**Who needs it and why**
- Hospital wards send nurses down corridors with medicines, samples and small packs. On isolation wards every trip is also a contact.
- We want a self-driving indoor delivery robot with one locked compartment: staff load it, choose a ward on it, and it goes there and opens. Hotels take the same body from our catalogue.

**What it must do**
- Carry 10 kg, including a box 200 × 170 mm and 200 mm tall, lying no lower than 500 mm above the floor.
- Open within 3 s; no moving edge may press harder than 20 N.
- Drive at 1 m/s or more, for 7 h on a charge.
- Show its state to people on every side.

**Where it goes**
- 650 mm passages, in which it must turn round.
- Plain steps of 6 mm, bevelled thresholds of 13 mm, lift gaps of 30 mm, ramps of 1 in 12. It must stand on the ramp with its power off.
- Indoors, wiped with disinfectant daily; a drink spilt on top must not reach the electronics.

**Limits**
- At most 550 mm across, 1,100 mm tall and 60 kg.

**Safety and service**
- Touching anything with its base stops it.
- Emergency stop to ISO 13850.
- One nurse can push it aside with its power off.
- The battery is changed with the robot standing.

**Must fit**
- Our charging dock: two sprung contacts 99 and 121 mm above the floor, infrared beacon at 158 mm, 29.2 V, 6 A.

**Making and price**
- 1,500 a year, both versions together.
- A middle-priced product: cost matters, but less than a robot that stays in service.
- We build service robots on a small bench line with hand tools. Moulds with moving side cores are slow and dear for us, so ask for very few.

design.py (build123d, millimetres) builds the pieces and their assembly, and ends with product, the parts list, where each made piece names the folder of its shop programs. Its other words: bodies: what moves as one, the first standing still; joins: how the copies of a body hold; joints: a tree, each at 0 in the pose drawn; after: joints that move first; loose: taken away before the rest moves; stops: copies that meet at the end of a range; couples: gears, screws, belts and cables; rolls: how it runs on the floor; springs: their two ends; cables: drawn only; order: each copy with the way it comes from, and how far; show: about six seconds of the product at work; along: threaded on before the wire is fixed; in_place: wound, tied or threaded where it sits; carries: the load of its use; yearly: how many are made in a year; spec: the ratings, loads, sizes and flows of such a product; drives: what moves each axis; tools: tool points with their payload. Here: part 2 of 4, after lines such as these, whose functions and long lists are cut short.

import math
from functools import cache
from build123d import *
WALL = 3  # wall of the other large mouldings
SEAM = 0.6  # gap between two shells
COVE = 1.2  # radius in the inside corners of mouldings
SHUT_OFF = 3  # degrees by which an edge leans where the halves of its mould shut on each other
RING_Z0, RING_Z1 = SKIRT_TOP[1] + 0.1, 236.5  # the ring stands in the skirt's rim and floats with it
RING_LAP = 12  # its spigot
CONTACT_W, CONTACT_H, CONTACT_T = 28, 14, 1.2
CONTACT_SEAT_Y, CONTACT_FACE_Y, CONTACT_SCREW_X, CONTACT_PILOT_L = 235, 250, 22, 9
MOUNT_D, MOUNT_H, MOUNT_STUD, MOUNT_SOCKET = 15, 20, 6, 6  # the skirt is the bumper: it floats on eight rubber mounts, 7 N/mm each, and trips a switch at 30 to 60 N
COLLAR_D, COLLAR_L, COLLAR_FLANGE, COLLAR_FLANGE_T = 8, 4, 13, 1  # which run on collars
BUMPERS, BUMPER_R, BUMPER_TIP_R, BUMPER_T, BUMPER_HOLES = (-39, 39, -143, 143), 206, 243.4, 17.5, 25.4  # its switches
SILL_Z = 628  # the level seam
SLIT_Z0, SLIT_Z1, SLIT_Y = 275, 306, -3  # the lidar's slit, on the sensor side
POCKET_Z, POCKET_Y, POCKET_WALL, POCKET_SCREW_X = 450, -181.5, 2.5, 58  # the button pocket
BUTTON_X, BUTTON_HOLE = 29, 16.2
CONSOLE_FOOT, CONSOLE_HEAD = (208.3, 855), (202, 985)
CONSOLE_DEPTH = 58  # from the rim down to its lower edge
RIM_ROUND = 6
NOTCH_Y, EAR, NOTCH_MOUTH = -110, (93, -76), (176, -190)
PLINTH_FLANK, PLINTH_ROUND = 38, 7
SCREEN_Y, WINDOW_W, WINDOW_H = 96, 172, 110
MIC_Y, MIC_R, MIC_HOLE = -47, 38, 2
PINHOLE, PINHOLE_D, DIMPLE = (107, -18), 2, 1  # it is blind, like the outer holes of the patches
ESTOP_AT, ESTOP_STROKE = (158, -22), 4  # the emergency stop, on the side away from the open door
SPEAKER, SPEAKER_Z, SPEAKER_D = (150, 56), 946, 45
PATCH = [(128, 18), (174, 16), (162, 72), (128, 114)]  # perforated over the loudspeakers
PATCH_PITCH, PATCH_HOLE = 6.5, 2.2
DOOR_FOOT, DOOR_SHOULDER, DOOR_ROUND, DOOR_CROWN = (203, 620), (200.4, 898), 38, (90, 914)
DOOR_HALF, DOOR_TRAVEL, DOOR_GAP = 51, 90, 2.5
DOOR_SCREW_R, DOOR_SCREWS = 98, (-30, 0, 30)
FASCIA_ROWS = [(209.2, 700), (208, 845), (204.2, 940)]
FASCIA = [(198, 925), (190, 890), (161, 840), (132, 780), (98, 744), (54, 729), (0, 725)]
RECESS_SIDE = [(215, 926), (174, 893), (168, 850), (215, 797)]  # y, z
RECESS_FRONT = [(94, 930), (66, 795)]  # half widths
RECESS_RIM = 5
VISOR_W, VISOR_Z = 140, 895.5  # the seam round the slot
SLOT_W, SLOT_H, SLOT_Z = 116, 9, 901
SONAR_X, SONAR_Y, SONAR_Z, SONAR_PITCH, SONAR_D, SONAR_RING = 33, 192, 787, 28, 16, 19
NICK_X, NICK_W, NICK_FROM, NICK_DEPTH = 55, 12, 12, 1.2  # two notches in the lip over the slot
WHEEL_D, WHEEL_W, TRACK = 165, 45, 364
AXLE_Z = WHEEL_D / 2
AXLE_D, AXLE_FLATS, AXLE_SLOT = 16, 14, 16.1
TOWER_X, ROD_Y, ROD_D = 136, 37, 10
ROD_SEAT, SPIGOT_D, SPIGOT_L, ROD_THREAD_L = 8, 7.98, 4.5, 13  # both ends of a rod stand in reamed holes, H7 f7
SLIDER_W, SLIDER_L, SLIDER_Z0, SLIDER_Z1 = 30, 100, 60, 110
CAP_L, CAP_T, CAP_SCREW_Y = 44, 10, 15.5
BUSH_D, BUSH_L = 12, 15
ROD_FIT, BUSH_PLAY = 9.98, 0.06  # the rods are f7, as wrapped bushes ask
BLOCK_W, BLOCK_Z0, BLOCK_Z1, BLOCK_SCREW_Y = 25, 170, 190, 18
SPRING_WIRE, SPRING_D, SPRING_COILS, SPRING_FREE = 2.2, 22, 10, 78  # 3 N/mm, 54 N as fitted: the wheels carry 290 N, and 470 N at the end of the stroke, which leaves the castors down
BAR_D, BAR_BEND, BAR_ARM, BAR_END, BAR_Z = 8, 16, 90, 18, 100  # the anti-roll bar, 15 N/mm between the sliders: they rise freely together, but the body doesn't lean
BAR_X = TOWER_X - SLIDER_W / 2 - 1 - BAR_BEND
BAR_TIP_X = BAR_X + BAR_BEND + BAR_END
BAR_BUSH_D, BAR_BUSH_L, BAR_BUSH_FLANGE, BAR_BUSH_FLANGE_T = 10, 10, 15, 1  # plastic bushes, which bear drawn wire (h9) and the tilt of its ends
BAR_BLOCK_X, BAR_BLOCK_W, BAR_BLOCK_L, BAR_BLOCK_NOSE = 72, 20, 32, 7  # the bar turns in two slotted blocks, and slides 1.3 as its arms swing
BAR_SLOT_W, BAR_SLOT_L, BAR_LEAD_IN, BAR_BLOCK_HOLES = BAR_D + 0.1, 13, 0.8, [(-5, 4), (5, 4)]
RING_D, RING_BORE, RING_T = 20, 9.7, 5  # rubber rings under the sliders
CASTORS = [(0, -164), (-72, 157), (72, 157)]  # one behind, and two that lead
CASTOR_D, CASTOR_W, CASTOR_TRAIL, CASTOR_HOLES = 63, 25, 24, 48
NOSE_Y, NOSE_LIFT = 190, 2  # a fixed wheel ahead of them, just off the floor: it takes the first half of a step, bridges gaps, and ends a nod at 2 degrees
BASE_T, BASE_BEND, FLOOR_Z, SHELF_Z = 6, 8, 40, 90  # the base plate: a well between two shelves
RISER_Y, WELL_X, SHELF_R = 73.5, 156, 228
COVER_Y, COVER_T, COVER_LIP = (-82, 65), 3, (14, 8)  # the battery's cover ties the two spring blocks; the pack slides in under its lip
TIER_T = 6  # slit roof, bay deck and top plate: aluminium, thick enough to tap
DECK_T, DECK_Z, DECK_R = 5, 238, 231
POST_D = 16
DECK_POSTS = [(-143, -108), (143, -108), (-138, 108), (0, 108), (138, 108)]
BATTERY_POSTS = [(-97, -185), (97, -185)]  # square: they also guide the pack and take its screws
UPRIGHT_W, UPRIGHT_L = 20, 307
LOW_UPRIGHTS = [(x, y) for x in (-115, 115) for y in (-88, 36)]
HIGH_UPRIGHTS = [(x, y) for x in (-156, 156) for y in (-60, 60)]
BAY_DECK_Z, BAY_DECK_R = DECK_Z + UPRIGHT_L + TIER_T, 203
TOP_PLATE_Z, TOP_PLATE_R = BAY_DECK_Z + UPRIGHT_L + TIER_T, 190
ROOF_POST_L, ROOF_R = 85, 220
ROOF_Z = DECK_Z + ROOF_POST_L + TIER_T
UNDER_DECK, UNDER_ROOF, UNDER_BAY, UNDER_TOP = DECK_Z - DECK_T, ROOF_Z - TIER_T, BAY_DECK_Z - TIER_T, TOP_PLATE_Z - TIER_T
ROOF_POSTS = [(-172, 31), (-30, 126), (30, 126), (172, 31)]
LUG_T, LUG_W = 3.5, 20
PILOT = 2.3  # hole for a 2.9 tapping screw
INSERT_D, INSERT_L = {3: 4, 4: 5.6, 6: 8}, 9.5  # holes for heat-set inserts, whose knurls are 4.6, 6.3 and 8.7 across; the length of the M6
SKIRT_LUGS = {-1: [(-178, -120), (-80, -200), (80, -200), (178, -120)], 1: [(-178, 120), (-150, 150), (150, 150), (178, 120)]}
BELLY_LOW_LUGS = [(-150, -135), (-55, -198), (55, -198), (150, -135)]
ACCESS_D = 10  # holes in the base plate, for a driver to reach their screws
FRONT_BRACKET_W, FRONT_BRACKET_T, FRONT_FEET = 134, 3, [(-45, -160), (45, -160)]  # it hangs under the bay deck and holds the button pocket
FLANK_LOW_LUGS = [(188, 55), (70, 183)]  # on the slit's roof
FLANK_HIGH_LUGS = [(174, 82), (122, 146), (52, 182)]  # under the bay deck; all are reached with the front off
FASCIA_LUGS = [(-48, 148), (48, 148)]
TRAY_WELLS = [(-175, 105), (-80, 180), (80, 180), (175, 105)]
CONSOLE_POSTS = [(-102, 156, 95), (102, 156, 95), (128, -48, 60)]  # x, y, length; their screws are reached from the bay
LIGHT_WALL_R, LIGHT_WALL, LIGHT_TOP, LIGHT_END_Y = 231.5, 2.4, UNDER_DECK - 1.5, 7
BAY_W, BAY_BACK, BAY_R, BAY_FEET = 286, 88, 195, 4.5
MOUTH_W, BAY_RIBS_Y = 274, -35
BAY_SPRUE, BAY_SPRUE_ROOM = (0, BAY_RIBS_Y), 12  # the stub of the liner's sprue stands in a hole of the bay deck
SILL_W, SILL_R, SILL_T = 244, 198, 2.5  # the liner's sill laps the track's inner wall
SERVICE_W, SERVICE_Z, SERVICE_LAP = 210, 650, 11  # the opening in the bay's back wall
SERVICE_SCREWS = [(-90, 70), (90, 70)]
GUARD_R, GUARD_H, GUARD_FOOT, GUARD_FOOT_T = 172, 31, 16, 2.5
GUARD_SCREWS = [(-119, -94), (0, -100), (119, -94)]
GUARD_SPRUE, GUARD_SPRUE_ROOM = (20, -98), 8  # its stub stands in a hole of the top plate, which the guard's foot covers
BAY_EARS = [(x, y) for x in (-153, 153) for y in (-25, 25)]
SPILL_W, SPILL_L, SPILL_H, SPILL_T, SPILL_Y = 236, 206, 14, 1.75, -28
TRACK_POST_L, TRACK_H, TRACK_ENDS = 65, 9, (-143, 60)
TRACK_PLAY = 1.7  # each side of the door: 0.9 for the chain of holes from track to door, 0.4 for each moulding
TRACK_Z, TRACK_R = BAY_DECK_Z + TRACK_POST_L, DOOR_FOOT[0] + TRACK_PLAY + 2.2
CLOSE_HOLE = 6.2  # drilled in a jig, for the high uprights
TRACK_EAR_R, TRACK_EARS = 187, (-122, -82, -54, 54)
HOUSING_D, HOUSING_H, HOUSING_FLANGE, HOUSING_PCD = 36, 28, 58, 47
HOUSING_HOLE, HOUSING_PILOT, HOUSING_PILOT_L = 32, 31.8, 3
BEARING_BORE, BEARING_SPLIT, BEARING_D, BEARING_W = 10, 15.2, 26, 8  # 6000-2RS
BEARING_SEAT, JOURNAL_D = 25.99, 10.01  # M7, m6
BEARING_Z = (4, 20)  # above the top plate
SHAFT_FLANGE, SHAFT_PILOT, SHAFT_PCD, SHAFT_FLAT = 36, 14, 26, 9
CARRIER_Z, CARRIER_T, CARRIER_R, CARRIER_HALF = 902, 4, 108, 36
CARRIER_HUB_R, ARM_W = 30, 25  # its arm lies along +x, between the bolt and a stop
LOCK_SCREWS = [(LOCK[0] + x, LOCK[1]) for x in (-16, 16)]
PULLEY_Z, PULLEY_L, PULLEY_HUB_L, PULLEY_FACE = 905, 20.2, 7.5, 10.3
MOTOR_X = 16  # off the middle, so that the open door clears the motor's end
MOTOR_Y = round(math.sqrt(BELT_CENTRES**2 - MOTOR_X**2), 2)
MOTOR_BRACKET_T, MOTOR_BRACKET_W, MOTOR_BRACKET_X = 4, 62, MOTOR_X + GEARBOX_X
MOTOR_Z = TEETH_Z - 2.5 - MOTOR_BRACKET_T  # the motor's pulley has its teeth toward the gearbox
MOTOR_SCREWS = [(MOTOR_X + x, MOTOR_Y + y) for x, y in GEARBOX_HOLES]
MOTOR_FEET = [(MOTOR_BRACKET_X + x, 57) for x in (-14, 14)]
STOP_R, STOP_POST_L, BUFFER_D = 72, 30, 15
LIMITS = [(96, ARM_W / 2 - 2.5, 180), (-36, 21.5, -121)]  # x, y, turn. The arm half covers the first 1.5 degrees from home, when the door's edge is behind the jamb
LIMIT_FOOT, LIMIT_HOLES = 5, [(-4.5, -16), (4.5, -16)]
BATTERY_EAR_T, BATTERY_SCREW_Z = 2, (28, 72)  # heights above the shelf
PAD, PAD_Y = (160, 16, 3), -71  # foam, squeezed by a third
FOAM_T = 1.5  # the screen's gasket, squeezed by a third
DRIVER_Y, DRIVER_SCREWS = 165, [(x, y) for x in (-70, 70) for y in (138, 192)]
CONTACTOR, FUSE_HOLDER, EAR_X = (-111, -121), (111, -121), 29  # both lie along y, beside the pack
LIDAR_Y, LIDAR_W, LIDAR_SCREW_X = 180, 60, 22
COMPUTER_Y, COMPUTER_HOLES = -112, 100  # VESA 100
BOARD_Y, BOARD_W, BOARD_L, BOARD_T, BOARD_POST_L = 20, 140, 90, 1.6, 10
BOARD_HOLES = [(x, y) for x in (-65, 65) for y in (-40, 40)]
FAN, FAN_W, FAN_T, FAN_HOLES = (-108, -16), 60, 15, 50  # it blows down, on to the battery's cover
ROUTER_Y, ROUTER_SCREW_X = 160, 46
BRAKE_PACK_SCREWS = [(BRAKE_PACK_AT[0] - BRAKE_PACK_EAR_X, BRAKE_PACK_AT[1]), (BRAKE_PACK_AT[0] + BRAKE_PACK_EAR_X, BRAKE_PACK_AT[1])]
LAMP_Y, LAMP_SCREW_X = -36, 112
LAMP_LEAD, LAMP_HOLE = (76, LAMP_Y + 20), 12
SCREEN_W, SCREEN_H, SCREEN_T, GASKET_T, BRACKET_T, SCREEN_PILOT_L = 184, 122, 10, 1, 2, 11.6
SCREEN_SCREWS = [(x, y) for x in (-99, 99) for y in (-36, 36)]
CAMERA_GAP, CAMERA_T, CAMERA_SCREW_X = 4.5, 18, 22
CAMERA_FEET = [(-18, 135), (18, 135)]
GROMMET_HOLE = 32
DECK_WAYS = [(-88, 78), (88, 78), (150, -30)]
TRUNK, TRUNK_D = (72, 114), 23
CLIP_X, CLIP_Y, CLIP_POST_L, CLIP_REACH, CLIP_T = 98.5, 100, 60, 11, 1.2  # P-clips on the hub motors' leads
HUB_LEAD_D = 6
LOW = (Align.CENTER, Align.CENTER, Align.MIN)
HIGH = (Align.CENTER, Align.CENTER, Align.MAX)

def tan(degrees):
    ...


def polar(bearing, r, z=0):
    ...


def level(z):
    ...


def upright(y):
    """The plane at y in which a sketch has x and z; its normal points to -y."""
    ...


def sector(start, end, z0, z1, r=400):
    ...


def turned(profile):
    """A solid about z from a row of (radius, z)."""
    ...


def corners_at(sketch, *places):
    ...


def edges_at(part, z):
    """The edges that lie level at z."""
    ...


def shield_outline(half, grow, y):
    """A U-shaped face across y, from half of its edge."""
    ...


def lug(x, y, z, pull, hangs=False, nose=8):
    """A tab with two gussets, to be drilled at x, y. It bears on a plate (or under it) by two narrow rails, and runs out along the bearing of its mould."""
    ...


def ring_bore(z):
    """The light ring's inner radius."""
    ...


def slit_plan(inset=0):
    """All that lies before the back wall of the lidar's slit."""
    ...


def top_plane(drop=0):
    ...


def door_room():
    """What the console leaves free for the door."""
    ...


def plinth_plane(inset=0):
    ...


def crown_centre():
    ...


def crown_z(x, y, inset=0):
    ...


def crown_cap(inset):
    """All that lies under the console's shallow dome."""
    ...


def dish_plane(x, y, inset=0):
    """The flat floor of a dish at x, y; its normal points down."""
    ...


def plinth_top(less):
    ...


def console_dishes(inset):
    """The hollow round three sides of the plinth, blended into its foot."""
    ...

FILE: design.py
@cache
def console_body(inset=0):
    (foot_r, foot_z), (head_r, head_z) = CONSOLE_FOOT, CONSOLE_HEAD
    radius = lambda z: foot_r + (head_r - foot_r) * (z - foot_z) / (head_z - foot_z) - inset
    drum = turned([(0, 820), (radius(820), 820), (radius(1000), 1000), (0, 1000)]).rotate(Axis.Z, -90)
    (ear_x, ear_y), (far_x, far_y) = EAR, NOTCH_MOUTH
    with BuildPart() as body:
        with BuildSketch(level(810)) as notch:
            with BuildLine():
                ThreePointArc((-ear_x, ear_y), (0, NOTCH_Y), EAR)
                Polyline(EAR, NOTCH_MOUTH, (far_x, -260), (-far_x, -260), (-far_x, far_y), (-ear_x, ear_y))
            make_face()
            fillet(notch.vertices().sort_by(Axis.Y)[-2:], 12)
            offset(amount=inset - 2.5, kind=Kind.INTERSECTION)
        cutter = extrude(amount=195, taper=-1, mode=Mode.PRIVATE)
        add(drum)
        add(cutter, mode=Mode.SUBTRACT)
        fillet([e for e in body.edges() if e.length > 170 and 120 < abs(e.center().X) < 160 and e.center().Y < -130 and 880 < e.center().Z < 940], 8 - inset)
        add(crown_cap(inset), mode=Mode.INTERSECT)
        crown = max(body.faces(), key=lambda f: f.center().Z if f.area > 50000 else 0)
        fillet(crown.edges(), RIM_ROUND - inset)
        add(console_dishes(inset), mode=Mode.SUBTRACT)
        with BuildPart(mode=Mode.PRIVATE) as plinth:
            with BuildSketch(plinth_plane(inset)):
                add(plinth_top(inset))
            extrude(amount=-18, taper=-PLINTH_FLANK)
            fillet(plinth.faces().filter_by(plinth_plane()).sort_by(Axis.Z)[-1].edges(), PLINTH_ROUND - inset)
            Cylinder(radius(980) - RIM_ROUND + inset - 0.5, 1000, align=LOW, mode=Mode.INTERSECT)
        add(plinth.part)
    return body.part


def mic_plane():
    """The microphone board's seat."""
    at = Vector(0, MIC_Y, crown_z(0, MIC_Y, WALL + 2.7))
    return Plane(at, x_dir=(1, 0, 0), z_dir=at - crown_centre())


def mic_holes():
    return [(0, MIC_Y), *((at.X, MIC_Y + at.Y) for at in (polar(60 * k, MIC_R) for k in range(6)))]


def vent_seat(x, y):
    """Where a membrane lies on the dome's inner face."""
    at = Vector(x, y, crown_z(x, y, WALL))
    return Plane(at, z_dir=crown_centre() - at).location


def estop_seat():
    """Where the emergency stop stands on the dome; its normal points out."""
    at = Vector(*ESTOP_AT, crown_z(*ESTOP_AT))
    return Plane(at, z_dir=at - crown_centre())


def screen_back():
    return plinth_plane(WALL + GASKET_T + SCREEN_T)


def patch_holes(through):
    """The two perforated patches: open over the loudspeakers, blind round them."""
    patch = Face(Wire.make_polygon(PATCH))
    grid = [(PATCH[0][0] + 1 + PATCH_PITCH * 0.87 * i, PATCH[0][1] + 1 + PATCH_PITCH * (j + i % 2 / 2)) for i in range(9) for j in range(15)]
    return [(side * x, y) for x, y in grid if patch.is_inside((x, y, 0)) and (math.dist((x, y), SPEAKER) < 16.2) == through for side in (-1, 1)]


@cache
def console_moulding():
    screws = [screen_back().from_local_coords(place) for place in SCREEN_SCREWS]
    posts = [(x, y, TOP_PLATE_Z + length) for x, y, length in CONSOLE_POSTS]
    with BuildPart() as console:
        add(console_body())
        add(console_body(WALL), mode=Mode.SUBTRACT)
        split(bisect_by=top_plane(CONSOLE_DEPTH))
        add(door_room(), mode=Mode.SUBTRACT)
        with BuildPart(mode=Mode.PRIVATE) as inside:  # bosses and seats
            with Locations(*posts):
                Cone(7.2, 7.6, 30, align=LOW)
            with BuildPart(mode=Mode.PRIVATE) as bosses:
                with Locations(*(screw + (0, -0.3, -1) for screw in screws)):
                    Cone(2.8, 3.1, 20, align=LOW)
                split(bisect_by=screen_back())
            add(bosses.part)
            with Locations(*((side * SPEAKER[0], SPEAKER[1], SPEAKER_Z) for side in (-1, 1))):
                Cone(SPEAKER_D / 2 + 0.1, SPEAKER_D / 2 + 0.5, 25, align=LOW)
                Cone(SPEAKER_D / 2 - 1.6, SPEAKER_D / 2 - 2, 25, align=LOW, mode=Mode.SUBTRACT)
            with BuildPart(mode=Mode.PRIVATE) as seat:
                with Locations((0, MIC_Y, 920)):
                    Cone(MIC_R + 5.6, MIC_R + 6.1, 40, align=LOW)
                    Cone(MIC_R + 4.4, MIC_R + 3.9, 40, align=LOW, mode=Mode.SUBTRACT)
                split(bisect_by=mic_plane())
            add(seat.part)
            add(console_body(WALL / 2), mode=Mode.INTERSECT)
        add(inside.part)
        for x, y, z in posts:
            with Locations((x, y, z)):
                Cylinder(INSERT_D[6] / 2, INSERT_L, align=LOW, mode=Mode.SUBTRACT)
                Cone(3.9, 3.7, crown_z(x, y) - WALL - z, align=LOW, mode=Mode.SUBTRACT)
        with BuildSketch(level(930)):
            with Locations((0, SCREEN_Y)):
                RectangleRounded(WINDOW_W, WINDOW_H, 1)
            with Locations(*mic_holes()):
                Circle(MIC_HOLE / 2)
            with Locations(*patch_holes(True)):
                Circle(PATCH_HOLE / 2)
        extrude(amount=60, mode=Mode.SUBTRACT)
        with Locations(*(dish_plane(x, y, DIMPLE).origin for x, y in patch_holes(False))):
            Cylinder(PATCH_HOLE / 2, 3, align=LOW, mode=Mode.SUBTRACT)
        with Locations((*PINHOLE, crown_z(*PINHOLE) - DIMPLE)):
            Cylinder(PINHOLE_D / 2, 3, align=LOW, mode=Mode.SUBTRACT)
    return console.part


@cache
def make_console():
    with BuildPart() as console:
        add(console_moulding())
        with BuildSketch(screen_back()):  # drilled square to the screen
            with Locations(*SCREEN_SCREWS):
                Circle(PILOT / 2)
        extrude(amount=SCREEN_PILOT_L, mode=Mode.SUBTRACT)
        with Locations(estop_seat()):  # and square to the dome, for the stop
            Cylinder(BUTTON_HOLE / 2, 4 * WALL, mode=Mode.SUBTRACT)
    return console.part


def roof_plane(inset=0):
    """The roof of the fascia's recess at the camera's slot; its normal points in and up."""
    (y0, z0), (y1, z1) = RECESS_SIDE[:2]
    return Plane((0, y0 + (y1 - y0) * (SLOT_Z - z0) / (z1 - z0), SLOT_Z), x_dir=(1, 0, 0), z_dir=(0, z1 - z0, y0 - y1)).offset(inset)


@cache
def fascia_body(inset=0):
    (low_r, low_z), (mid_r, mid_z), (top_r, top_z) = FASCIA_ROWS
    (top_x, high_z), (foot_x, foot_z) = RECESS_FRONT
    with BuildPart() as body:
        with BuildSketch(Plane.XZ):
            with BuildLine():
                ThreePointArc((low_r - inset, low_z), (mid_r - inset, mid_z), (top_r - inset, top_z))
                Polyline((top_r - inset, top_z), (0, top_z), (0, low_z), (low_r - inset, low_z))
            make_face()
        revolve(axis=Axis.Z)
        with BuildPart(mode=Mode.PRIVATE) as recess:
            with BuildSketch(Plane.YZ) as side:
                Polygon(*RECESS_SIDE, align=None)
                offset(amount=inset, kind=Kind.INTERSECTION)
            extrude(amount=120, both=True)
            with BuildSketch(upright(216)) as front:
                Polygon((-foot_x, foot_z), (foot_x, foot_z), (top_x, high_z), (-top_x, high_z), align=None)
                offset(amount=inset + 5, kind=Kind.INTERSECTION)
            extrude(amount=55, taper=14, mode=Mode.INTERSECT)
            fillet([e for e in recess.edges() if e.center().Y < 214], 4 + inset)
        add(recess.part, mode=Mode.SUBTRACT)
        fillet(body.faces().sort_by(SortBy.AREA)[-1].inner_wires()[0].edges(), RECESS_RIM - inset)
    return body.part


@cache
def fascia_moulding():
    cans = [(side * SONAR_X + k * SONAR_PITCH / 2, SONAR_Z) for side in (-1, 1) for k in (-1, 1)]
    with BuildPart() as fascia:
        add(fascia_body())
        add(fascia_body(WALL), mode=Mode.SUBTRACT)
        loft([shield_outline(FASCIA, 2, 30), shield_outline(FASCIA, -1, 220)], ruled=True, mode=Mode.INTERSECT)
        split(bisect_by=top_plane(CONSOLE_DEPTH + SEAM), keep=Keep.BOTTOM)
        with BuildPart(mode=Mode.PRIVATE) as inside:  # sockets and lugs
            with BuildSketch(upright(SONAR_Y)):
                with Locations(*cans):
                    Circle(SONAR_D / 2 + 1.7)
            extrude(amount=-20, taper=-1)
            for x, y in FASCIA_LUGS:
                add(lug(x, y, UNDER_TOP, 180, hangs=True))
            add(fascia_body(WALL / 2), mode=Mode.INTERSECT)
        add(inside.part)
        with BuildPart(mode=Mode.PRIVATE) as dishes:
            with BuildSketch(upright(SONAR_Y + 3)):
                with Locations((-SONAR_X, SONAR_Z), (SONAR_X, SONAR_Z)):
                    SlotCenterToCenter(SONAR_PITCH, 22)
            extrude(amount=-20)
            add(fascia_body(0.7), mode=Mode.SUBTRACT)
        add(dishes.part, mode=Mode.SUBTRACT)
        with BuildPart(mode=Mode.PRIVATE) as rings:
            with BuildSketch(upright(SONAR_Y + 3)):
                with Locations(*cans):
                    Circle(SONAR_RING / 2)
            extrude(amount=-20)
            add(fascia_body(1.5), mode=Mode.SUBTRACT)
        add(rings.part, mode=Mode.SUBTRACT)
        with BuildPart(mode=Mode.PRIVATE) as seam:
            with BuildSketch(upright(165)):
                for inset, mode in ((0, Mode.ADD), (1, Mode.SUBTRACT)):
                    with Locations((0, VISOR_Z + inset)):
                        RectangleRounded(VISOR_W - 2 * inset, 40, 5 - inset, align=(Align.CENTER, Align.MIN), mode=mode)
            extrude(amount=-40)
            split(bisect_by=roof_plane(SEAM), keep=Keep.BOTTOM)
        add(seam.part, mode=Mode.SUBTRACT)
        with BuildSketch(roof_plane(NICK_DEPTH)):
            with Locations(*pair(NICK_X, NICK_FROM)):
                RectangleRounded(NICK_W, 20, 3, align=(Align.CENTER, Align.MIN))
        extrude(amount=-2 * NICK_DEPTH, mode=Mode.SUBTRACT)
        with BuildSketch(upright(SONAR_Y - 1)):
            with Locations(*cans):
                Circle(SONAR_D / 2 + 0.05)
        extrude(amount=-20, taper=-0.6, mode=Mode.SUBTRACT)
        with BuildSketch(upright(165)):
            with Locations((0, SLOT_Z + 2)):
                SlotOverall(SLOT_W, SLOT_H)
        extrude(amount=-40, mode=Mode.SUBTRACT)
    return fascia.part


@cache
def make_fascia():
    return drilled(fascia_moulding(), [(4.5, FASCIA_LUGS)])


# ================================================================ hidden mouldings
def carrier_ends():
    """The leaning plane in which a light carrier ends."""
    return Plane((0, LIGHT_END_Y, RING_Z0), z_dir=(0, 1, -tan(SHUT_OFF)))


@cache
def make_light_carrier():
    """Half a ring inside the opal arc: it stiffens the skirt's rim, carries the LED strip, and closes the gap to the deck."""
    r, foot, under = LIGHT_WALL_R, RING_Z0 - RING_LAP, RING_Z0 - LIGHT_WALL
    apron = lambda z, less=0: (ring_bore(z) - 0.1 - less, z)
    with BuildPart() as carrier:
        with BuildSketch(Plane.XZ) as section:
            Polygon(apron(foot, LIGHT_WALL), apron(foot), apron(RING_Z0), (r, RING_Z0), (r - 0.4, LIGHT_TOP), (r - 0.4 - LIGHT_WALL, LIGHT_TOP), (r - LIGHT_WALL, under), apron(under, LIGHT_WALL), align=None)
            fillet(corners_at(section, (r, RING_Z0), apron(under, LIGHT_WALL)), COVE)
            fillet(corners_at(section, (r - LIGHT_WALL, under), apron(RING_Z0)), COVE + LIGHT_WALL)
        revolve(axis=Axis.Z)
        split(bisect_by=carrier_ends())  # the strips' sockets lie between the halves
    return carrier.part


@cache
def bay_body(inset=0):
    """The tub of the bay, with one degree of draft."""
    top, floor = UNDER_TOP, BAY_DECK_Z + BAY_FEET + inset
    with BuildPart() as tub:
        with BuildSketch(level(top)) as plan:
            Circle(BAY_R - inset)
            with Locations((0, BAY_BACK - inset)):
                Rectangle(BAY_W - 2 * inset, 400, align=(Align.CENTER, Align.MAX), mode=Mode.INTERSECT)
            fillet(plan.vertices(), 20 - inset)
        extrude(amount=floor - top, taper=1)
        fillet(tub.edges().group_by(Axis.Z)[0], 10 - inset)
    return tub.part


def bay_opening(width, sill, radius, y, depth):
    """A notch in the tub's wall, whose edges lean in toward its sill."""
    with BuildPart() as room:
        with BuildSketch(upright(y)) as opening:
            with Locations((0, UNDER_TOP + 1)):
                Trapezoid(width, UNDER_TOP + 1 - sill, 90 - SHUT_OFF, rotation=180, align=(Align.CENTER, Align.MIN))
            fillet(opening.vertices().group_by(Axis.Y)[0], radius)
        extrude(amount=depth)
    return room.part


def bay_openings():
    """The mouth, and the opening for service behind the back panel."""
    return [bay_opening(MOUTH_W, SILL_Z, 2.5, -100, 130), bay_opening(SERVICE_W, SERVICE_Z, 8, BAY_BACK - 15, -40)]


@cache
def make_bay_liner():
    top = UNDER_TOP
    with BuildPart() as liner:
        add(bay_body())
        with BuildSketch(level(SILL_Z)):
            Circle(SILL_R)
            Rectangle(SILL_W, BAY_R + 10, align=(Align.CENTER, Align.MAX), mode=Mode.INTERSECT)
        extrude(amount=-SILL_T)
        for x, y in BAY_EARS:
            with BuildSketch(level(top)):
                with Locations((x - math.copysign(4, x), y)):
                    RectangleRounded(24, 18, 4)
            extrude(amount=-LUG_T)
        roots = edges_at(liner, SILL_Z - SILL_T) + edges_at(liner, top - LUG_T)
        fillet(roots.filter_by(lambda e: bay_body().distance_to(e @ 0.5) < 0.01), COVE)
        add(bay_body(WALL), mode=Mode.SUBTRACT)
        with Locations(*((x, y, top) for x, y in BAY_EARS)):
            Cylinder(2.25, 10, mode=Mode.SUBTRACT)
        add(bay_openings(), mode=Mode.SUBTRACT)
        with BuildSketch(level(BAY_DECK_Z)):  # ribs that stand on the bay deck
            with Locations(BAY_SPRUE):
                with GridLocations(85, 0, 3, 1):
                    Rectangle(1.8, 190)
                with GridLocations(0, 90, 1, 3):
                    Rectangle(240, 1.8)
                Circle(2.6)
        extrude(amount=BAY_FEET, taper=-1)
        floor = liner.faces().filter_by(Plane.XY).group_by(Axis.Z)[1]
        fillet(floor.edges() - floor.sort_by(SortBy.AREA)[-1].outer_wire().edges(), WALL / 4)
    return liner.part


def spill_body(inset, height):
    with BuildPart() as body:
        with BuildSketch(level(inset)):
            RectangleRounded(SPILL_W - 2 * inset, SPILL_L - 2 * inset, 22 - inset)
        extrude(amount=height - inset, taper=-8)
        fillet(body.edges().group_by(Axis.Z)[0], 7 - inset)
    return body.part


@cache
def make_spill_tray():
    with BuildPart() as tray:
        add(spill_body(0, SPILL_H))
        add(spill_body(SPILL_T, SPILL_H + 1), mode=Mode.SUBTRACT)
    return tray.part


@cache
def make_door_track():
    """The shallow groove in which the door's lower edge runs; it flares to lead the door in, and is open at both ends to be wiped out."""
    outer, inner, z, top = DOOR_FOOT[0] + TRACK_PLAY, DOOR_FOOT[0] - WALL - TRACK_PLAY, TRACK_Z, TRACK_Z + TRACK_H
    with BuildPart() as track:
        with BuildSketch(Plane.XZ) as section:
            floor = (outer, z + 2.5), (inner, z + 2.5)
            Polygon((inner - 2.5, z), (TRACK_R, z), (TRACK_R - 0.1, top), (outer + 0.4, top), *floor, (inner - 0.4, top), (inner - 2.4, top), align=None)
            fillet(corners_at(section, *floor), COVE)
        revolve(axis=Axis.Z)
        add(sector(*TRACK_ENDS, z - 1, z + 20), mode=Mode.INTERSECT)
        with BuildSketch(level(z)):
            for bearing in TRACK_EARS:
                with Locations(Location(polar(bearing, TRACK_EAR_R), bearing)):
                    Circle(6.5)
                    Rectangle(13, inner - 1 - TRACK_EAR_R, align=(Align.CENTER, Align.MAX))
                    Circle(2.25, mode=Mode.SUBTRACT)
        extrude(amount=2.5)
    return track.part


def notch_plan(grow=0):
    """The notch of the top plate, under the console's."""
    (ear_x, ear_y), (far_x, far_y) = EAR, NOTCH_MOUTH
    with BuildSketch() as notch:
        with BuildLine():
            ThreePointArc((-ear_x, ear_y), (0, NOTCH_Y), EAR)
            Polyline(EAR, NOTCH_MOUTH, (far_x, -260), (-far_x, -260), (-far_x, far_y), (-ear_x, ear_y))
        make_face()
        fillet(notch.vertices().sort_by(Axis.Y)[-2:], 8)
        if grow:
            offset(amount=grow, kind=Kind.INTERSECTION)
    return notch.face().moved(Pos(0, 0, TOP_PLATE_Z))


@cache
def make_drive_guard():
    """A wall along the notch: with the door open it keeps fingers from the belt."""
    with BuildPart() as guard:
        extrude(notch_plan(WALL + 1), amount=GUARD_H, dir=(0, 0, 1), taper=0.7)
        extrude(notch_plan(GUARD_FOOT), amount=GUARD_FOOT_T, dir=(0, 0, 1), taper=2)
        fillet(guard.faces().filter_by(Plane.XY).sort_by(Axis.Z)[1].inner_wires()[0].edges(), COVE)
        extrude(notch_plan(1), amount=GUARD_H + 1, dir=(0, 0, 1), taper=-0.7, mode=Mode.SUBTRACT)
        with Locations((0, 0, TOP_PLATE_Z)):
            Cone(GUARD_R, GUARD_R - 0.8, GUARD_H + 1, align=LOW, mode=Mode.INTERSECT)
        with Locations(*((x, y, TOP_PLATE_Z) for x, y in GUARD_SCREWS)):
            Cylinder(2.25, 10, mode=Mode.SUBTRACT)
    return guard.part


# ================================================================ sheet metal
def square(pitch, x=0, y=0):
    return [(x + u * pitch / 2, y + v * pitch / 2) for u in (-1, 1) for v in (-1, 1)]


def pair(x, y=0):
    return [(-x, y), (x, y)]


def mirrored(places):
    return [*places, *((-x, y) for x, y in places)]


def flat(points):
    return [(p.X, p.Y) for p in points]


def stop_places():
    """The two rubber buffers that the door's carrier meets at the ends of its travel."""
    edge = -CARRIER_HALF - DOOR_TRAVEL
    return [(STOP_R, (ARM_W + BUFFER_D) / 2), *flat([polar(edge, STOP_R) + polar(edge - 90, BUFFER_D / 2)])]


RODS = [(x, y) for x in (-TOWER_X, TOWER_X) for y in (-ROD_Y, ROD_Y)]
COVER_SCREWS = [(x, y) for x in (-TOWER_X, TOWER_X) for y in (-BLOCK_SCREW_Y, BLOCK_SCREW_Y)]
CAP_SCREWS = [(x, y) for x in (-TOWER_X, TOWER_X) for y in (-CAP_SCREW_Y, CAP_SCREW_Y)]
CLIP_POSTS = pair(CLIP_X + CLIP_REACH, CLIP_Y)
CASTOR_SCREWS = [place for castor in [*CASTORS, (0, NOSE_Y)] for place in square(CASTOR_HOLES, *castor)]
BAR_BLOCKS = pair(BAR_BLOCK_X, BAR_ARM - BAR_BLOCK_NOSE + BAR_BLOCK_L / 2)
BAR_SCREWS = [(x + u, y + v) for x, y in BAR_BLOCKS for u, v in BAR_BLOCK_HOLES]
EAR_SCREWS = [(x, y + v) for x, y in (CONTACTOR, FUSE_HOLDER) for v in (-EAR_X, EAR_X)]
BOARD_POSTS = [(x, y + BOARD_Y) for x, y in BOARD_HOLES]
TRACK_POSTS = flat(polar(bearing, TRACK_EAR_R) for bearing in TRACK_EARS)
LIMIT_SEATS = [Pos(x, y, TOP_PLATE_Z) * Rot(0, 0, turn) for x, y, turn in LIMITS]
LIMIT_SCREWS = flat((seat * Pos(*hole)).position for seat in LIMIT_SEATS for hole in LIMIT_HOLES)
BUMPER_SCREWS = flat(polar(bearing, BUMPER_R) + polar(bearing + 90, side * BUMPER_HOLES / 2) for bearing in BUMPERS for side in (-1, 1))
DOOR_PLACES = flat(polar(bearing, DOOR_SCREW_R) for bearing in DOOR_SCREWS)
HOUSING_SCREWS = square(HOUSING_PCD / math.sqrt(2))
SHAFT_SCREWS = square(SHAFT_PCD / math.sqrt(2))

# Tapped holes of each plate: the height of the face, the thread, the places.
TAPS = {
    "base plate": [(SHELF_Z, 5, CASTOR_SCREWS), (SHELF_Z, 4, [*SKIRT_LUGS[-1], *SKIRT_LUGS[1], *EAR_SCREWS, *DRIVER_SCREWS, *CLIP_POSTS, *BUMPER_SCREWS, *BAR_SCREWS])],
    "deck": [(DECK_Z, 4, [*TRAY_WELLS, *ROOF_POSTS, *square(FAN_HOLES, *FAN)]), (DECK_Z, 3, BOARD_POSTS)],
    "slit roof": [(ROOF_Z, 4, mirrored(FLANK_LOW_LUGS)), (ROOF_Z, 3, [*pair(ROUTER_SCREW_X, ROUTER_Y), *BRAKE_PACK_SCREWS])],
    "bay deck": [(BAY_DECK_Z, 4, [*FRONT_FEET, *mirrored(FLANK_HIGH_LUGS), *TRACK_POSTS])],
    "top plate": [(TOP_PLATE_Z, 4, [*FASCIA_LUGS, *BAY_EARS, *HOUSING_SCREWS, *MOTOR_FEET, *CAMERA_FEET, *GUARD_SCREWS, *SERVICE_SCREWS, *LOCK_SCREWS, *stop_places()]), (TOP_PLATE_Z, 3, [*LIMIT_SCREWS, *pair(LAMP_SCREW_X, LAMP_Y)])],
    "door carrier": [(CARRIER_T, 4, DOOR_PLACES)],
}


def drilled(blank, holes=(), taps=()):
    """A piece less upright holes, (diameter, places), and tapped holes."""
    with BuildPart() as piece:
        add(blank)
        with BuildSketch(level(-100)):
            for d, places in [*holes, *((d, places) for _, d, places in taps)]:
                with Locations(*places):
                    Circle(d / 2)
        extrude(amount=1100, mode=Mode.SUBTRACT)
    return piece.part


def bent(line, thickness, radius, width):
    """A bent strip along x, from the corners (y, z) of its middle line."""
    points = [Vector(p) for p in line]
    ways = [(b - a).normalized() for a, b in zip(points, points[1:])]
    normals = [Vector(-way.Y, way.X) for way in ways]
    mitres = [normals[0], *((a + b) / (1 + a.dot(b)) for a, b in zip(normals, normals[1:])), normals[-1]]
    left, right = ([p + m * side * thickness / 2 for p, m in zip(points, mitres)] for side in (1, -1))
    with BuildPart() as strip:
        with BuildSketch(Plane.YZ) as section:
            Polygon(*right, *left[::-1], align=None)
            for k in range(1, len(points) - 1):
                inside, outside = (left, right) if ways[k - 1].cross(ways[k]).Z > 0 else (right, left)
                fillet(section.vertices().sort_by_distance(inside[k])[0], radius)
                fillet(section.vertices().sort_by_distance(outside[k])[0], radius + thickness)
        extrude(amount=width / 2, both=True)
    return strip.part


BASE_LINE = [(side * y, z - BASE_T / 2) for side in (-1, 1) for y, z in [(RISER_Y, FLOOR_Z), (RISER_Y, SHELF_Z), (SHELF_R + 1, SHELF_Z)][::side]]
COVER_LINE = [(y, BLOCK_Z1 + COVER_T / 2 + z) for y, z in ((COVER_Y[0] - COVER_LIP[0], COVER_LIP[1]), (COVER_Y[0], 0), (COVER_Y[1], 0), (COVER_Y[1], -25))]
MOTOR_LINE = [(y, z + MOTOR_BRACKET_T / 2) for y, z in ((47, TOP_PLATE_Z), (76, TOP_PLATE_Z), (76, MOTOR_Z), (130, MOTOR_Z))]
BACK_Y = BAY_BACK - WALL - BRACKET_T / 2 - 0.3
BACK_LINE = [(60, UNDER_TOP - BRACKET_T / 2), *((BACK_Y - (UNDER_TOP - z) * tan(1), z) for z in (UNDER_TOP - BRACKET_T / 2, SERVICE_Z - SERVICE_LAP))]
FRONT_Y = POCKET_Y + POCKET_WALL  # the bracket's face
FRONT_LINE = [(FRONT_Y + FRONT_BRACKET_T / 2, POCKET_Z - 10), *((y, UNDER_BAY - FRONT_BRACKET_T / 2) for y in (FRONT_Y + FRONT_BRACKET_T / 2, -150))]
CONTACT_LINE = [(side * u, w) for side in (-1, 1) for u, w in [((CONTACT_W - CONTACT_T) / 2, CONTACT_FACE_Y - CONTACT_SEAT_Y - CONTACT_T / 2), ((CONTACT_W - CONTACT_T) / 2, -CONTACT_T / 2), (CONTACT_SCREW_X + 6, -CONTACT_T / 2)][::side]]


def camera_line():
    seat = roof_plane(CAMERA_GAP + CAMERA_T + BRACKET_T / 2)
    along = Vector(0, seat.z_dir.Z, -seat.z_dir.Y)
    knee, tip, foot = seat.origin - along * 24, seat.origin + along * 10, TOP_PLATE_Z + BRACKET_T / 2
    return [(128, foot), (knee.Y, foot), (knee.Y, knee.Z), (tip.Y, tip.Z)]

@cache
def make_base_plate():
    with BuildPart() as plate:
        with BuildSketch() as plan:
            Circle(SHELF_R)
            with Locations(*pair(WELL_X + 50)):  # wheel wells
                RectangleRounded(100, 200, 6, mode=Mode.SUBTRACT)
            fillet([v for v in plan.vertices() if abs(v.X) > 190 and abs(v.Y) > 90], 6)
        extrude(amount=100)
        add(bent(BASE_LINE, BASE_T, BASE_BEND, 2 * SHELF_R), mode=Mode.INTERSECT)
    return drilled(plate.part, [(ROD_SEAT, RODS), (6.6, [*DECK_POSTS, *BATTERY_POSTS]), (ACCESS_D, BELLY_LOW_LUGS), (12, CAP_SCREWS)], TAPS["base plate"])  # the axle screws come out through the floor


@cache
def make_battery_cover():
    return drilled(bent(COVER_LINE, COVER_T, COVER_T, 2 * TOWER_X + BLOCK_W), [(5.5, COVER_SCREWS)])


@cache
def make_deck():
    with BuildPart() as deck:
        with BuildSketch(level(DECK_Z)):
            Circle(DECK_R)
        extrude(amount=-DECK_T)
    holes = [(6.6, [*DECK_POSTS, *BATTERY_POSTS, *LOW_UPRIGHTS]), (4.5, [*square(COMPUTER_HOLES, 0, COMPUTER_Y), *pair(LIDAR_SCREW_X, LIDAR_Y), *BELLY_LOW_LUGS]), (GROMMET_HOLE, DECK_WAYS), (FAN_W - 4, [FAN])]
    return drilled(deck.part, holes, TAPS["deck"])


@cache
def make_slit_roof():
    with BuildPart() as roof:
        with BuildSketch(level(ROOF_Z)) as plan:
            add(slit_plan(-24))
            Circle(ROOF_R, mode=Mode.INTERSECT)
            with Locations((0, SLIT_Y + 1)):
                Rectangle(500, 250, align=(Align.CENTER, Align.MIN), mode=Mode.INTERSECT)
            fillet(plan.vertices().filter_by_position(Axis.Y, -10, 200), 4)
        extrude(amount=-TIER_T)
    return drilled(roof.part, [(4.5, ROOF_POSTS)], TAPS["slit roof"])


@cache
def make_bay_deck():
    with BuildPart() as deck:
        with BuildSketch(level(BAY_DECK_Z)):
            Circle(BAY_DECK_R)
        extrude(amount=-TIER_T)
    return drilled(deck.part, [(6.6, LOW_UPRIGHTS), (CLOSE_HOLE, HIGH_UPRIGHTS), (GROMMET_HOLE, [TRUNK]), (BAY_SPRUE_ROOM, [BAY_SPRUE])], TAPS["bay deck"])


@cache
def make_top_plate():
    with BuildPart() as plate:
        with BuildSketch(level(TOP_PLATE_Z)) as plan:
            Circle(TOP_PLATE_R)
            with Locations((0, 160)):
                Rectangle(400, 400, align=(Align.CENTER, Align.MAX), mode=Mode.INTERSECT)
            with Locations(*(post[:2] for post in CONSOLE_POSTS[:2])):
                Circle(10)
            add(notch_plan(), mode=Mode.SUBTRACT)
            fillet(plan.vertices().filter_by_position(Axis.Y, -150, -120), 8)
        extrude(amount=-TIER_T)
    holes = [(CLOSE_HOLE, HIGH_UPRIGHTS), (6.6, [post[:2] for post in CONSOLE_POSTS]), (HOUSING_HOLE, [(0, 0)]), (GROMMET_HOLE, [TRUNK]), (LAMP_HOLE, [LAMP_LEAD]), (GUARD_SPRUE_ROOM, [GUARD_SPRUE])]
    return drilled(plate.part, holes, TAPS["top plate"])


@cache
def make_door_carrier():
    with BuildPart() as carrier:
        with BuildSketch() as plan:
            with BuildLine():
                rim = CenterArc((0, 0), CARRIER_R, -90 - CARRIER_HALF, 2 * CARRIER_HALF)
                Polyline(rim @ 1, (0, 0), rim @ 0)
            make_face()
            Circle(CARRIER_HUB_R)
            Rectangle(CARRIER_R, ARM_W, align=(Align.MIN, Align.CENTER))
            fillet(plan.vertices(), 3)
        extrude(amount=CARRIER_T)
    return drilled(carrier.part, [(SHAFT_PILOT + 0.2, [(0, 0)]), (4.5, SHAFT_SCREWS)], TAPS["door carrier"])


@cache
def make_motor_bracket():
    with BuildPart() as bracket:
        with Locations((MOTOR_BRACKET_X, 0)):
            add(bent(MOTOR_LINE, MOTOR_BRACKET_T, MOTOR_BRACKET_T, MOTOR_BRACKET_W))
        with BuildSketch(level(TOP_PLATE_Z)):  # slots to tighten the belt
            with Locations(*MOTOR_FEET):
                SlotCenterToCenter(4, 4.5, rotation=90)
        extrude(amount=MOTOR_BRACKET_T, mode=Mode.SUBTRACT)
    return drilled(bracket.part, [(4.5, MOTOR_SCREWS), (14, [(MOTOR_X, MOTOR_Y)])])


@cache
def make_front_bracket():
    with BuildPart() as bracket:
        add(bent(FRONT_LINE, FRONT_BRACKET_T, FRONT_BRACKET_T, FRONT_BRACKET_W))
        with BuildSketch(upright(FRONT_Y)):
            with Locations((0, POCKET_Z)):
                RectangleRounded(2 * BUTTON_X + 28, 40, 6)  # round the buttons
            with Locations(*pair(POCKET_SCREW_X, POCKET_Z)):
                Circle(2)
        extrude(amount=-FRONT_BRACKET_T, mode=Mode.SUBTRACT)
    return drilled(bracket.part, [(4.5, FRONT_FEET)])


@cache
def make_back_panel():
    """It hangs from the top plate and laps the opening in the bay's back wall from inside."""
    with BuildPart() as panel:
        add(bent(BACK_LINE, BRACKET_T, BRACKET_T, SERVICE_W + 2 * SERVICE_LAP))
        across = panel.edges().filter_by(lambda e: abs(e.length - BRACKET_T) < 0.01)
        fillet([*across.group_by(Axis.Z)[0], *across.group_by(Axis.Y)[0]], 5)
    return drilled(panel.part, [(4.5, SERVICE_SCREWS)])


@cache
def make_camera_bracket():
    with BuildPart() as bracket:
        add(bent(camera_line(), BRACKET_T, BRACKET_T, 60))
        with BuildSketch(roof_plane(CAMERA_GAP + CAMERA_T)):
            with Locations(*pair(CAMERA_SCREW_X)):
                Circle(1.7)
        extrude(amount=BRACKET_T, mode=Mode.SUBTRACT)
    return drilled(bracket.part, [(4.5, CAMERA_FEET)])


@cache
def make_screen_bracket():
    with BuildPart() as bracket:
        with BuildSketch():
            RectangleRounded(210, 90, 5)
            RectangleRounded(150, 66, 5, mode=Mode.SUBTRACT)
        extrude(amount=BRACKET_T)
    return drilled(bracket.part, [(3.4, SCREEN_SCREWS)])


@cache
def make_charging_contact():
    return drilled(bent(CONTACT_LINE, CONTACT_T, CONTACT_T, CONTACT_H), [(3.2, [(0, -CONTACT_SCREW_X), (0, CONTACT_SCREW_X)])])


@cache
def make_screen_gasket():
    with BuildPart() as gasket:
        with BuildSketch():
            RectangleRounded(SCREEN_W, SCREEN_H, 3)
            RectangleRounded(WINDOW_W + 1, WINDOW_H + 1, 1, mode=Mode.SUBTRACT)
        extrude(amount=FOAM_T)
    return gasket.part


@cache
def make_battery_pad():
    with BuildPart() as pad:
        with BuildSketch():
            RectangleRounded(*PAD[:2], 6)
        extrude(amount=PAD[2])
    return pad.part


@cache
def make_rubber_ring():
    with BuildPart() as ring:
        Cylinder(RING_D / 2, RING_T, align=LOW)
        Cylinder(RING_BORE / 2, RING_T, align=LOW, mode=Mode.SUBTRACT)
    return ring.part


# ================================================================ machined pieces
def blind_thread(d, pitch, depth):
    """A tapped hole that runs up from z = 0, with the drill's run-out and point."""
    core, end = (d - pitch) / 2, depth + 4 * pitch
    return turned([(0, 0), (d / 2, 0), (d / 2, depth), (core, depth), (core, end), (0, end + core * tan(20))])


THREAD_L = 15  # of the M6 holes in posts, sliders and uprights
POST_L = UNDER_DECK - SHELF_Z


@cache
def make_deck_post():
    with BuildPart() as post:
        Cylinder(POST_D / 2, POST_L, align=LOW)
        chamfer(post.edges().filter_by(GeomType.CIRCLE), 0.5)
        with Locations(Pos(), Pos(0, 0, POST_L) * Rot(180, 0, 0)):
            add(blind_thread(6, 1, THREAD_L), mode=Mode.SUBTRACT)
    return post.part


@cache
def make_battery_post():
    with BuildPart() as post:
        Box(POST_D, POST_D, POST_L, align=LOW)
        with Locations(Pos(), Pos(0, 0, POST_L) * Rot(180, 0, 0)):
            add(blind_thread(6, 1, THREAD_L), mode=Mode.SUBTRACT)
        with BuildSketch(Plane.XZ):
            with Locations(*((0, z) for z in BATTERY_SCREW_Z)):
                Circle(2.5)
        extrude(amount=POST_D / 2, both=True, mode=Mode.SUBTRACT)
    return post.part


ROD_L = BLOCK_Z0 - FLOOR_Z  # between the shoulders


@cache
def make_guide_rod():
    with BuildPart() as rod:
        Cylinder(ROD_FIT / 2, ROD_L, align=LOW)
        chamfer(rod.edges().filter_by(GeomType.CIRCLE), 0.3)
        with Locations((0, 0, -SPIGOT_L)):
            Cylinder(SPIGOT_D / 2, ROD_L + 2 * SPIGOT_L, align=LOW)
        rims = rod.edges().filter_by(GeomType.CIRCLE).group_by(Axis.Z)
        chamfer(rims[0] + rims[-1], 0.5)
        with Locations(Pos(0, 0, -SPIGOT_L), Pos(0, 0, ROD_L + SPIGOT_L) * Rot(180, 0, 0)):
            add(blind_thread(5, 0.8, ROD_THREAD_L), mode=Mode.SUBTRACT)
    return rod.part


def upright_section():
    """20 x 20 profile with four 6 mm slots."""
    half = UPRIGHT_W / 2
    with BuildSketch() as section:
        RectangleRounded(UPRIGHT_W, UPRIGHT_W, 1.5)
        with PolarLocations(0, 4):
            Polygon((half + 1, -3.1), (half + 1, 3.1), (8.2, 3.1), (8.2, 5.5), (6.9, 5.5), (4.4, 3), (4.4, -3), (6.9, -5.5), (8.2, -5.5), (8.2, -3.1), align=None, mode=Mode.SUBTRACT)
        Circle(2.5, mode=Mode.SUBTRACT)
    return section.face()


@cache
def make_upright():
    with BuildPart() as post:
        extrude(upright_section(), amount=UPRIGHT_L, dir=(0, 0, 1))
        with Locations((0, 0, 0), (0, 0, UPRIGHT_L - THREAD_L)):
            Cylinder(3, THREAD_L, align=LOW, mode=Mode.SUBTRACT)
    return post.part


SLIDER_H = SLIDER_Z1 - SLIDER_Z0
SLOT_TOP = AXLE_Z + AXLE_FLATS / 2 - SLIDER_Z0
CAP_SEAT = AXLE_Z - AXLE_FLATS / 2 - SLIDER_Z0 + 0.5  # the cap stands clear of it, so that it grips the axle's flats


@cache
def make_slider():
    with BuildPart() as slider:
        Box(SLIDER_W, SLIDER_L, SLIDER_H, align=LOW)
        Box(SLIDER_W, CAP_L + 1, CAP_SEAT, align=LOW, mode=Mode.SUBTRACT)
        Box(SLIDER_W, AXLE_SLOT, SLOT_TOP, align=LOW, mode=Mode.SUBTRACT)
        with Locations((0, -ROD_Y), (0, ROD_Y)):
            Cylinder(BUSH_D / 2, SLIDER_H, align=LOW, mode=Mode.SUBTRACT)
        chamfer(slider.edges().filter_by(GeomType.CIRCLE), 0.4)
        with Locations((0, -CAP_SCREW_Y, CAP_SEAT), (0, CAP_SCREW_Y, CAP_SEAT)):
            add(blind_thread(6, 1, THREAD_L), mode=Mode.SUBTRACT)
        with Locations(Plane((SLIDER_W / 2, 0, BAR_Z - SLIDER_Z0), z_dir=(1, 0, 0))):  # the seat of the anti-roll bar's bush
            CounterSinkHole(BAR_BUSH_D / 2, BAR_BUSH_D / 2 + 0.4, counter_sink_angle=90)
    return slider.part


@cache
def make_anti_roll_bar():
    """Its ends lie on x and point into the sliders."""
    half = [(BAR_TIP_X, 0), (BAR_X, 0), (BAR_X, BAR_ARM)]
    with BuildPart() as bar:
        with BuildLine():
            FilletPolyline(*half, *((-x, y) for x, y in half[::-1]), radius=BAR_BEND)
        with BuildSketch(Plane.YZ.offset(BAR_TIP_X)):
            Circle(BAR_D / 2)
        sweep()
        chamfer(bar.faces().filter_by(GeomType.PLANE).edges(), 0.5)
    return bar.part


@cache
def make_bar_block():
    with BuildPart() as block:
        Box(BAR_BLOCK_W, BAR_BLOCK_L, BAR_BLOCK_W, align=LOW)
        with Locations((0, -BAR_BLOCK_L / 2, BAR_Z - SHELF_Z)):
            Box(BAR_BLOCK_W, 2 * BAR_SLOT_L, BAR_SLOT_W, mode=Mode.SUBTRACT)
        chamfer(block.edges().filter_by(Axis.X).group_by(Axis.Y)[0].sort_by(Axis.Z)[1:3], BAR_LEAD_IN)
    return drilled(block.part, [(4.5, BAR_BLOCK_HOLES)])


@cache
def make_axle_cap():
    with BuildPart() as cap:
        Box(SLIDER_W, CAP_L, CAP_T, align=LOW)
    return drilled(cap.part, [(6.6, [(0, -CAP_SCREW_Y), (0, CAP_SCREW_Y)])])


BLOCK_H, BLOCK_BORE, BLOCK_BORE_DEPTH = BLOCK_Z1 - BLOCK_Z0, 13, 15


@cache
def make_spring_block():
    with BuildPart() as block:
        Box(BLOCK_W, SLIDER_L, BLOCK_H, align=LOW)
        with Locations((0, -ROD_Y, BLOCK_H), (0, ROD_Y, BLOCK_H)):
            CounterBoreHole(ROD_SEAT / 2, BLOCK_BORE / 2, BLOCK_BORE_DEPTH)
    return drilled(block.part, [(5, [(0, -BLOCK_SCREW_Y), (0, BLOCK_SCREW_Y)])])


@cache
def make_spring():
    with BuildPart() as spring:
        Cylinder(SPRING_D / 2, BLOCK_Z0 - SLIDER_Z1, align=LOW)
        Cylinder(SPRING_D / 2 - SPRING_WIRE, BLOCK_Z0 - SLIDER_Z1, align=LOW, mode=Mode.SUBTRACT)
    return spring.part


HOUSING_FLANGE_T, HOUSING_WAIST = 6, 22


@cache
def make_bearing_housing():
    seat, waist, body, flange = BEARING_SEAT / 2, HOUSING_WAIST / 2, HOUSING_D / 2, HOUSING_FLANGE / 2
    low, high, pilot = BEARING_Z[0] + BEARING_W, BEARING_Z[1], HOUSING_PILOT / 2
    with BuildPart() as housing:
        add(turned([(seat, -HOUSING_PILOT_L), (pilot, -HOUSING_PILOT_L), (pilot, 0), (flange, 0), (flange, HOUSING_FLANGE_T), (body, HOUSING_FLANGE_T), (body, HOUSING_H), (seat, HOUSING_H), (seat, high), (waist, high), (waist, low), (seat, low)]))
        rims = housing.edges().filter_by(GeomType.CIRCLE).group_by(Axis.Z)
        chamfer(rims[0] + rims[-1], 0.5)
    return drilled(housing.part, [(4.5, HOUSING_SCREWS)])


# The door shaft's heights above the top plate.
SHAFT_FOOT, SHAFT_COLLAR = 1, HOUSING_H
SHAFT_SEAT = CARRIER_Z - CARRIER_T - TOP_PLATE_Z
SHAFT_FLANGE_T = 5
SHAFT_SHOULDER = PULLEY_Z - TOP_PLATE_Z
SHAFT_TOP = SHAFT_SHOULDER + 20
PULLEY_SEAT = 9.98  # the pulley slides on
GROOVE_D, GROOVE_W = 9.6, 1.1  # DIN 471, 10 x 1


@cache
def make_door_shaft():
    journal, pilot, flange, groove = JOURNAL_D / 2, SHAFT_PILOT / 2, SHAFT_FLANGE / 2, GROOVE_D / 2
    under, clip = SHAFT_SEAT - SHAFT_FLANGE_T, BEARING_Z[0]
    with BuildPart() as shaft:
        add(turned([(0, SHAFT_FOOT), (journal, SHAFT_FOOT), (journal, clip - GROOVE_W), (groove, clip - GROOVE_W), (groove, clip), (journal, clip), (journal, SHAFT_COLLAR), (pilot, SHAFT_COLLAR), (pilot, under), (flange, under), (flange, SHAFT_SEAT), (pilot, SHAFT_SEAT), (pilot, SHAFT_SHOULDER), (PULLEY_SEAT / 2, SHAFT_SHOULDER), (PULLEY_SEAT / 2, SHAFT_TOP), (0, SHAFT_TOP)]))
        rims = shaft.edges().filter_by(GeomType.CIRCLE).group_by(Axis.Z)
        chamfer(rims[0] + rims[-1], 0.5)
        with Locations((SHAFT_FLAT - BEARING_BORE / 2, 0, SHAFT_SHOULDER + 0.5)):  # for the pulley's set screw
            Box(5, 12, 25, align=(Align.MIN, Align.CENTER, Align.MIN), mode=Mode.SUBTRACT)
    return drilled(shaft.part, [(4, SHAFT_SCREWS)])


@cache
def make_power_board():
    with BuildPart() as board:
        with BuildSketch():
            RectangleRounded(BOARD_W, BOARD_L, 3)
        extrude(amount=BOARD_T)
    return drilled(board.part, [(3.2, BOARD_HOLES)])


# ================================================================ bought parts, to their sizes
def headed(d, length, head):
    return turned([(0, -length), (d * 0.4, -length), (d / 2, d * 0.1 - length), (d / 2, 0), *head])


@cache
def make_button_screw(d, length):
    """ISO 7380."""
    across, high, key = {3: (5.7, 1.65, 2), 4: (7.6, 2.2, 2.5), 5: (9.5, 2.75, 3), 6: (10.5, 3.3, 4)}[d]
    with BuildPart() as screw:
        add(headed(d, length, [(across / 2, 0), (across / 2, high * 0.15), (across * 0.42, high * 0.55), (key * 0.62, high), (0, high)]))
        with BuildSketch(level(high)):
            RegularPolygon(key / 2, 6, major_radius=False)
        extrude(amount=-high * 0.6, mode=Mode.SUBTRACT)
    return screw.part


@cache
def make_flange_screw(d, length):
    """ISO 7380-2."""
    across, thick = {4: (9.4, 0.8), 5: (11.8, 1)}[d]
    with BuildPart() as screw:
        add(make_button_screw(d, length))
        Cylinder(across / 2, thick, align=LOW)
    return screw.part


@cache
def make_cap_screw(d, length):
    """ISO 4762."""
    across, key = {4: (7, 3), 6: (10, 5)}[d]
    with BuildPart() as screw:
        add(headed(d, length, [(across / 2, 0), (across / 2, d * 0.9), (across * 0.45, d), (0, d)]))
        with BuildSketch(level(d)):
            RegularPolygon(key / 2, 6, major_radius=False)
        extrude(amount=-d * 0.55, mode=Mode.SUBTRACT)
    return screw.part


@cache
def make_sunk_screw(length):
    """ISO 10642, M3."""
    with BuildPart() as screw:
        add(turned([(0, -length), (1.2, -length), (1.5, 0.3 - length), (1.5, -1.86), (3.36, 0), (0, 0)]))
        with BuildSketch():
            RegularPolygon(1, 6, major_radius=False)
        extrude(amount=-1.1, mode=Mode.SUBTRACT)
    return screw.part


@cache
def make_tapping_screw(length):
    return turned([(0, -length), (0.3, -length), (1.45, 2.3 - length), (1.45, 0), (2.75, 0), (2.75, 1.4), (1.8, 2.4), (0, 2.4)])


@cache
def make_set_screw(d, length):
    return turned([(0, -length), (d * 0.38, -length), (d / 2, d * 0.12 - length), (d / 2, 0), (d / 4, 0), (d / 4, -d * 0.6), (0, -d * 0.6)])


@cache
def make_tube(outer, inner, length, z=0):
    return turned([(inner / 2, z), (outer / 2, z), (outer / 2, z + length), (inner / 2, z + length)])


@cache
def make_bar_bush():
    """Its flange seats on z = 0, and its body points to -z. Pressed in, its bore comes to E10."""
    with BuildPart() as bush:
        Cylinder(BAR_BUSH_D / 2, BAR_BUSH_L - BAR_BUSH_FLANGE_T, align=HIGH)
        chamfer(bush.edges().filter_by(GeomType.CIRCLE).sort_by(Axis.Z)[0], 0.8, 0.8 * tan(30), reference=bush.faces().filter_by(GeomType.CYLINDER)[0])
        Cylinder(BAR_BUSH_FLANGE / 2, BAR_BUSH_FLANGE_T, align=LOW)
        Cylinder(BAR_D / 2, 3 * BAR_BUSH_L, mode=Mode.SUBTRACT)
        mouth, rim = bush.edges().filter_by(GeomType.CIRCLE).group_by(Axis.Z)[-1].sort_by(SortBy.RADIUS)
        chamfer(mouth, 0.3)
        fillet(rim, 0.2)
    return bush.part


@cache
def make_magnet():
    return turned([(0, 0), (3, 0), (3, 3), (0, 3)])


INSERT_HEAD_T = 1.2


@cache
def make_headed_insert():
    bore, shank, top = 2, INSERT_D[4] / 2, LUG_T + INSERT_HEAD_T
    return turned([(bore, 0), (shank, 0), (shank, LUG_T), (3.75, LUG_T), (3.75, top), (bore, top)])


STUD_L = {3: 6, 4: 6, 6: 8}


def socket_depth(d, length):
    return min(2.5 * d, length - 3)


@cache
def make_standoff(d, length):
    """A hexagon standoff that stands on z = 0, with a stud below and a tapped hole above."""
    with BuildPart() as post:
        with BuildSketch():
            RegularPolygon({3: 5.5, 4: 7, 6: 10}[d] / 2, 6, major_radius=False)
        extrude(amount=length)
        Cylinder(d / 2, STUD_L[d], align=HIGH)
        with Locations((0, 0, length)):
            Cylinder(d / 2, socket_depth(d, length), align=HIGH, mode=Mode.SUBTRACT)
    return post.part


@cache
def make_buffer(d, height, stud, stud_length):
    with BuildPart() as buffer:
        Cylinder(d / 2, height, align=LOW)
        fillet(buffer.edges().sort_by(Axis.Z)[-1], 1.5)
        Cylinder(stud / 2, stud_length, align=HIGH)
    return buffer.part


@cache
def make_skirt_mount():
    with BuildPart() as mount:
        Cylinder(MOUNT_D / 2, MOUNT_H, align=LOW)
        Cylinder(2, MOUNT_STUD, align=HIGH)
        with Locations((0, 0, MOUNT_H)):
            Cylinder(2, MOUNT_SOCKET, align=HIGH, mode=Mode.SUBTRACT)
    return mount.part


@cache
def make_skirt_collar():
    with BuildPart() as collar:
        add(make_tube(COLLAR_D, 4.3, COLLAR_L))
        add(make_tube(COLLAR_FLANGE, 4.3, COLLAR_FLANGE_T, COLLAR_L))
    return collar.part


@cache
def make_grommet(d, panel):
    hole, bore, lip = d / 2, d / 2 - 3, min(2, d / 12)
    return turned([(bore, 2), (hole + lip / 2, 2), (hole + lip, 0), (hole, 0), (hole, -panel), (hole + lip, -panel), (hole + lip / 2, -panel - 2), (bore, -panel - 2)])


CLIP_H, CLIP_AXIS = 2 * CLIP_T + 0.2, CLIP_T + HUB_LEAD_D / 2


@cache
def make_cable_clip():
    """A P-clip, closed: the lead runs along y, the screw is at +x."""
    with BuildPart() as clip:
        with BuildSketch(Plane.XZ):
            with Locations((0, CLIP_AXIS)):
                Circle(CLIP_AXIS)
            Rectangle(CLIP_REACH + 5, CLIP_H, align=(Align.MIN, Align.MIN))
            with Locations((0, CLIP_AXIS)):
                Circle(HUB_LEAD_D / 2, mode=Mode.SUBTRACT)
            with Locations((0, CLIP_T)):
                Rectangle(CLIP_REACH + 5, CLIP_H - 2 * CLIP_T, align=(Align.MIN, Align.MIN), mode=Mode.SUBTRACT)
        extrude(amount=5, both=True)
    return drilled(clip.part, [(4.4, [(CLIP_REACH, 0)])])


@cache
def make_cable_tie():
    with BuildPart() as tie:
        add(make_tube(TRUNK_D + 2.4, TRUNK_D, 3.6))
        with Locations((TRUNK_D / 2 + 2.4, 0)):
            Box(4.6, 6.4, 5, align=LOW)
    return tie.part


@cache
def make_circlip():
    with BuildPart() as clip:
        with BuildSketch():
            with Locations((0, 0.4)):
                Circle(6.2)
            with Locations(*pair(2.6, -6.2)):
                Circle(1.6)
                Circle(0.75, mode=Mode.SUBTRACT)
            Circle(GROOVE_D / 2, mode=Mode.SUBTRACT)
            Rectangle(2.4, 10, align=(Align.CENTER, Align.MAX), mode=Mode.SUBTRACT)
        extrude(amount=1)
    return clip.part


AXLE_END, AXLE_SHOULDER = TOWER_X - SLIDER_W / 2 - 2 - TRACK / 2, TOWER_X + SLIDER_W / 2 - TRACK / 2
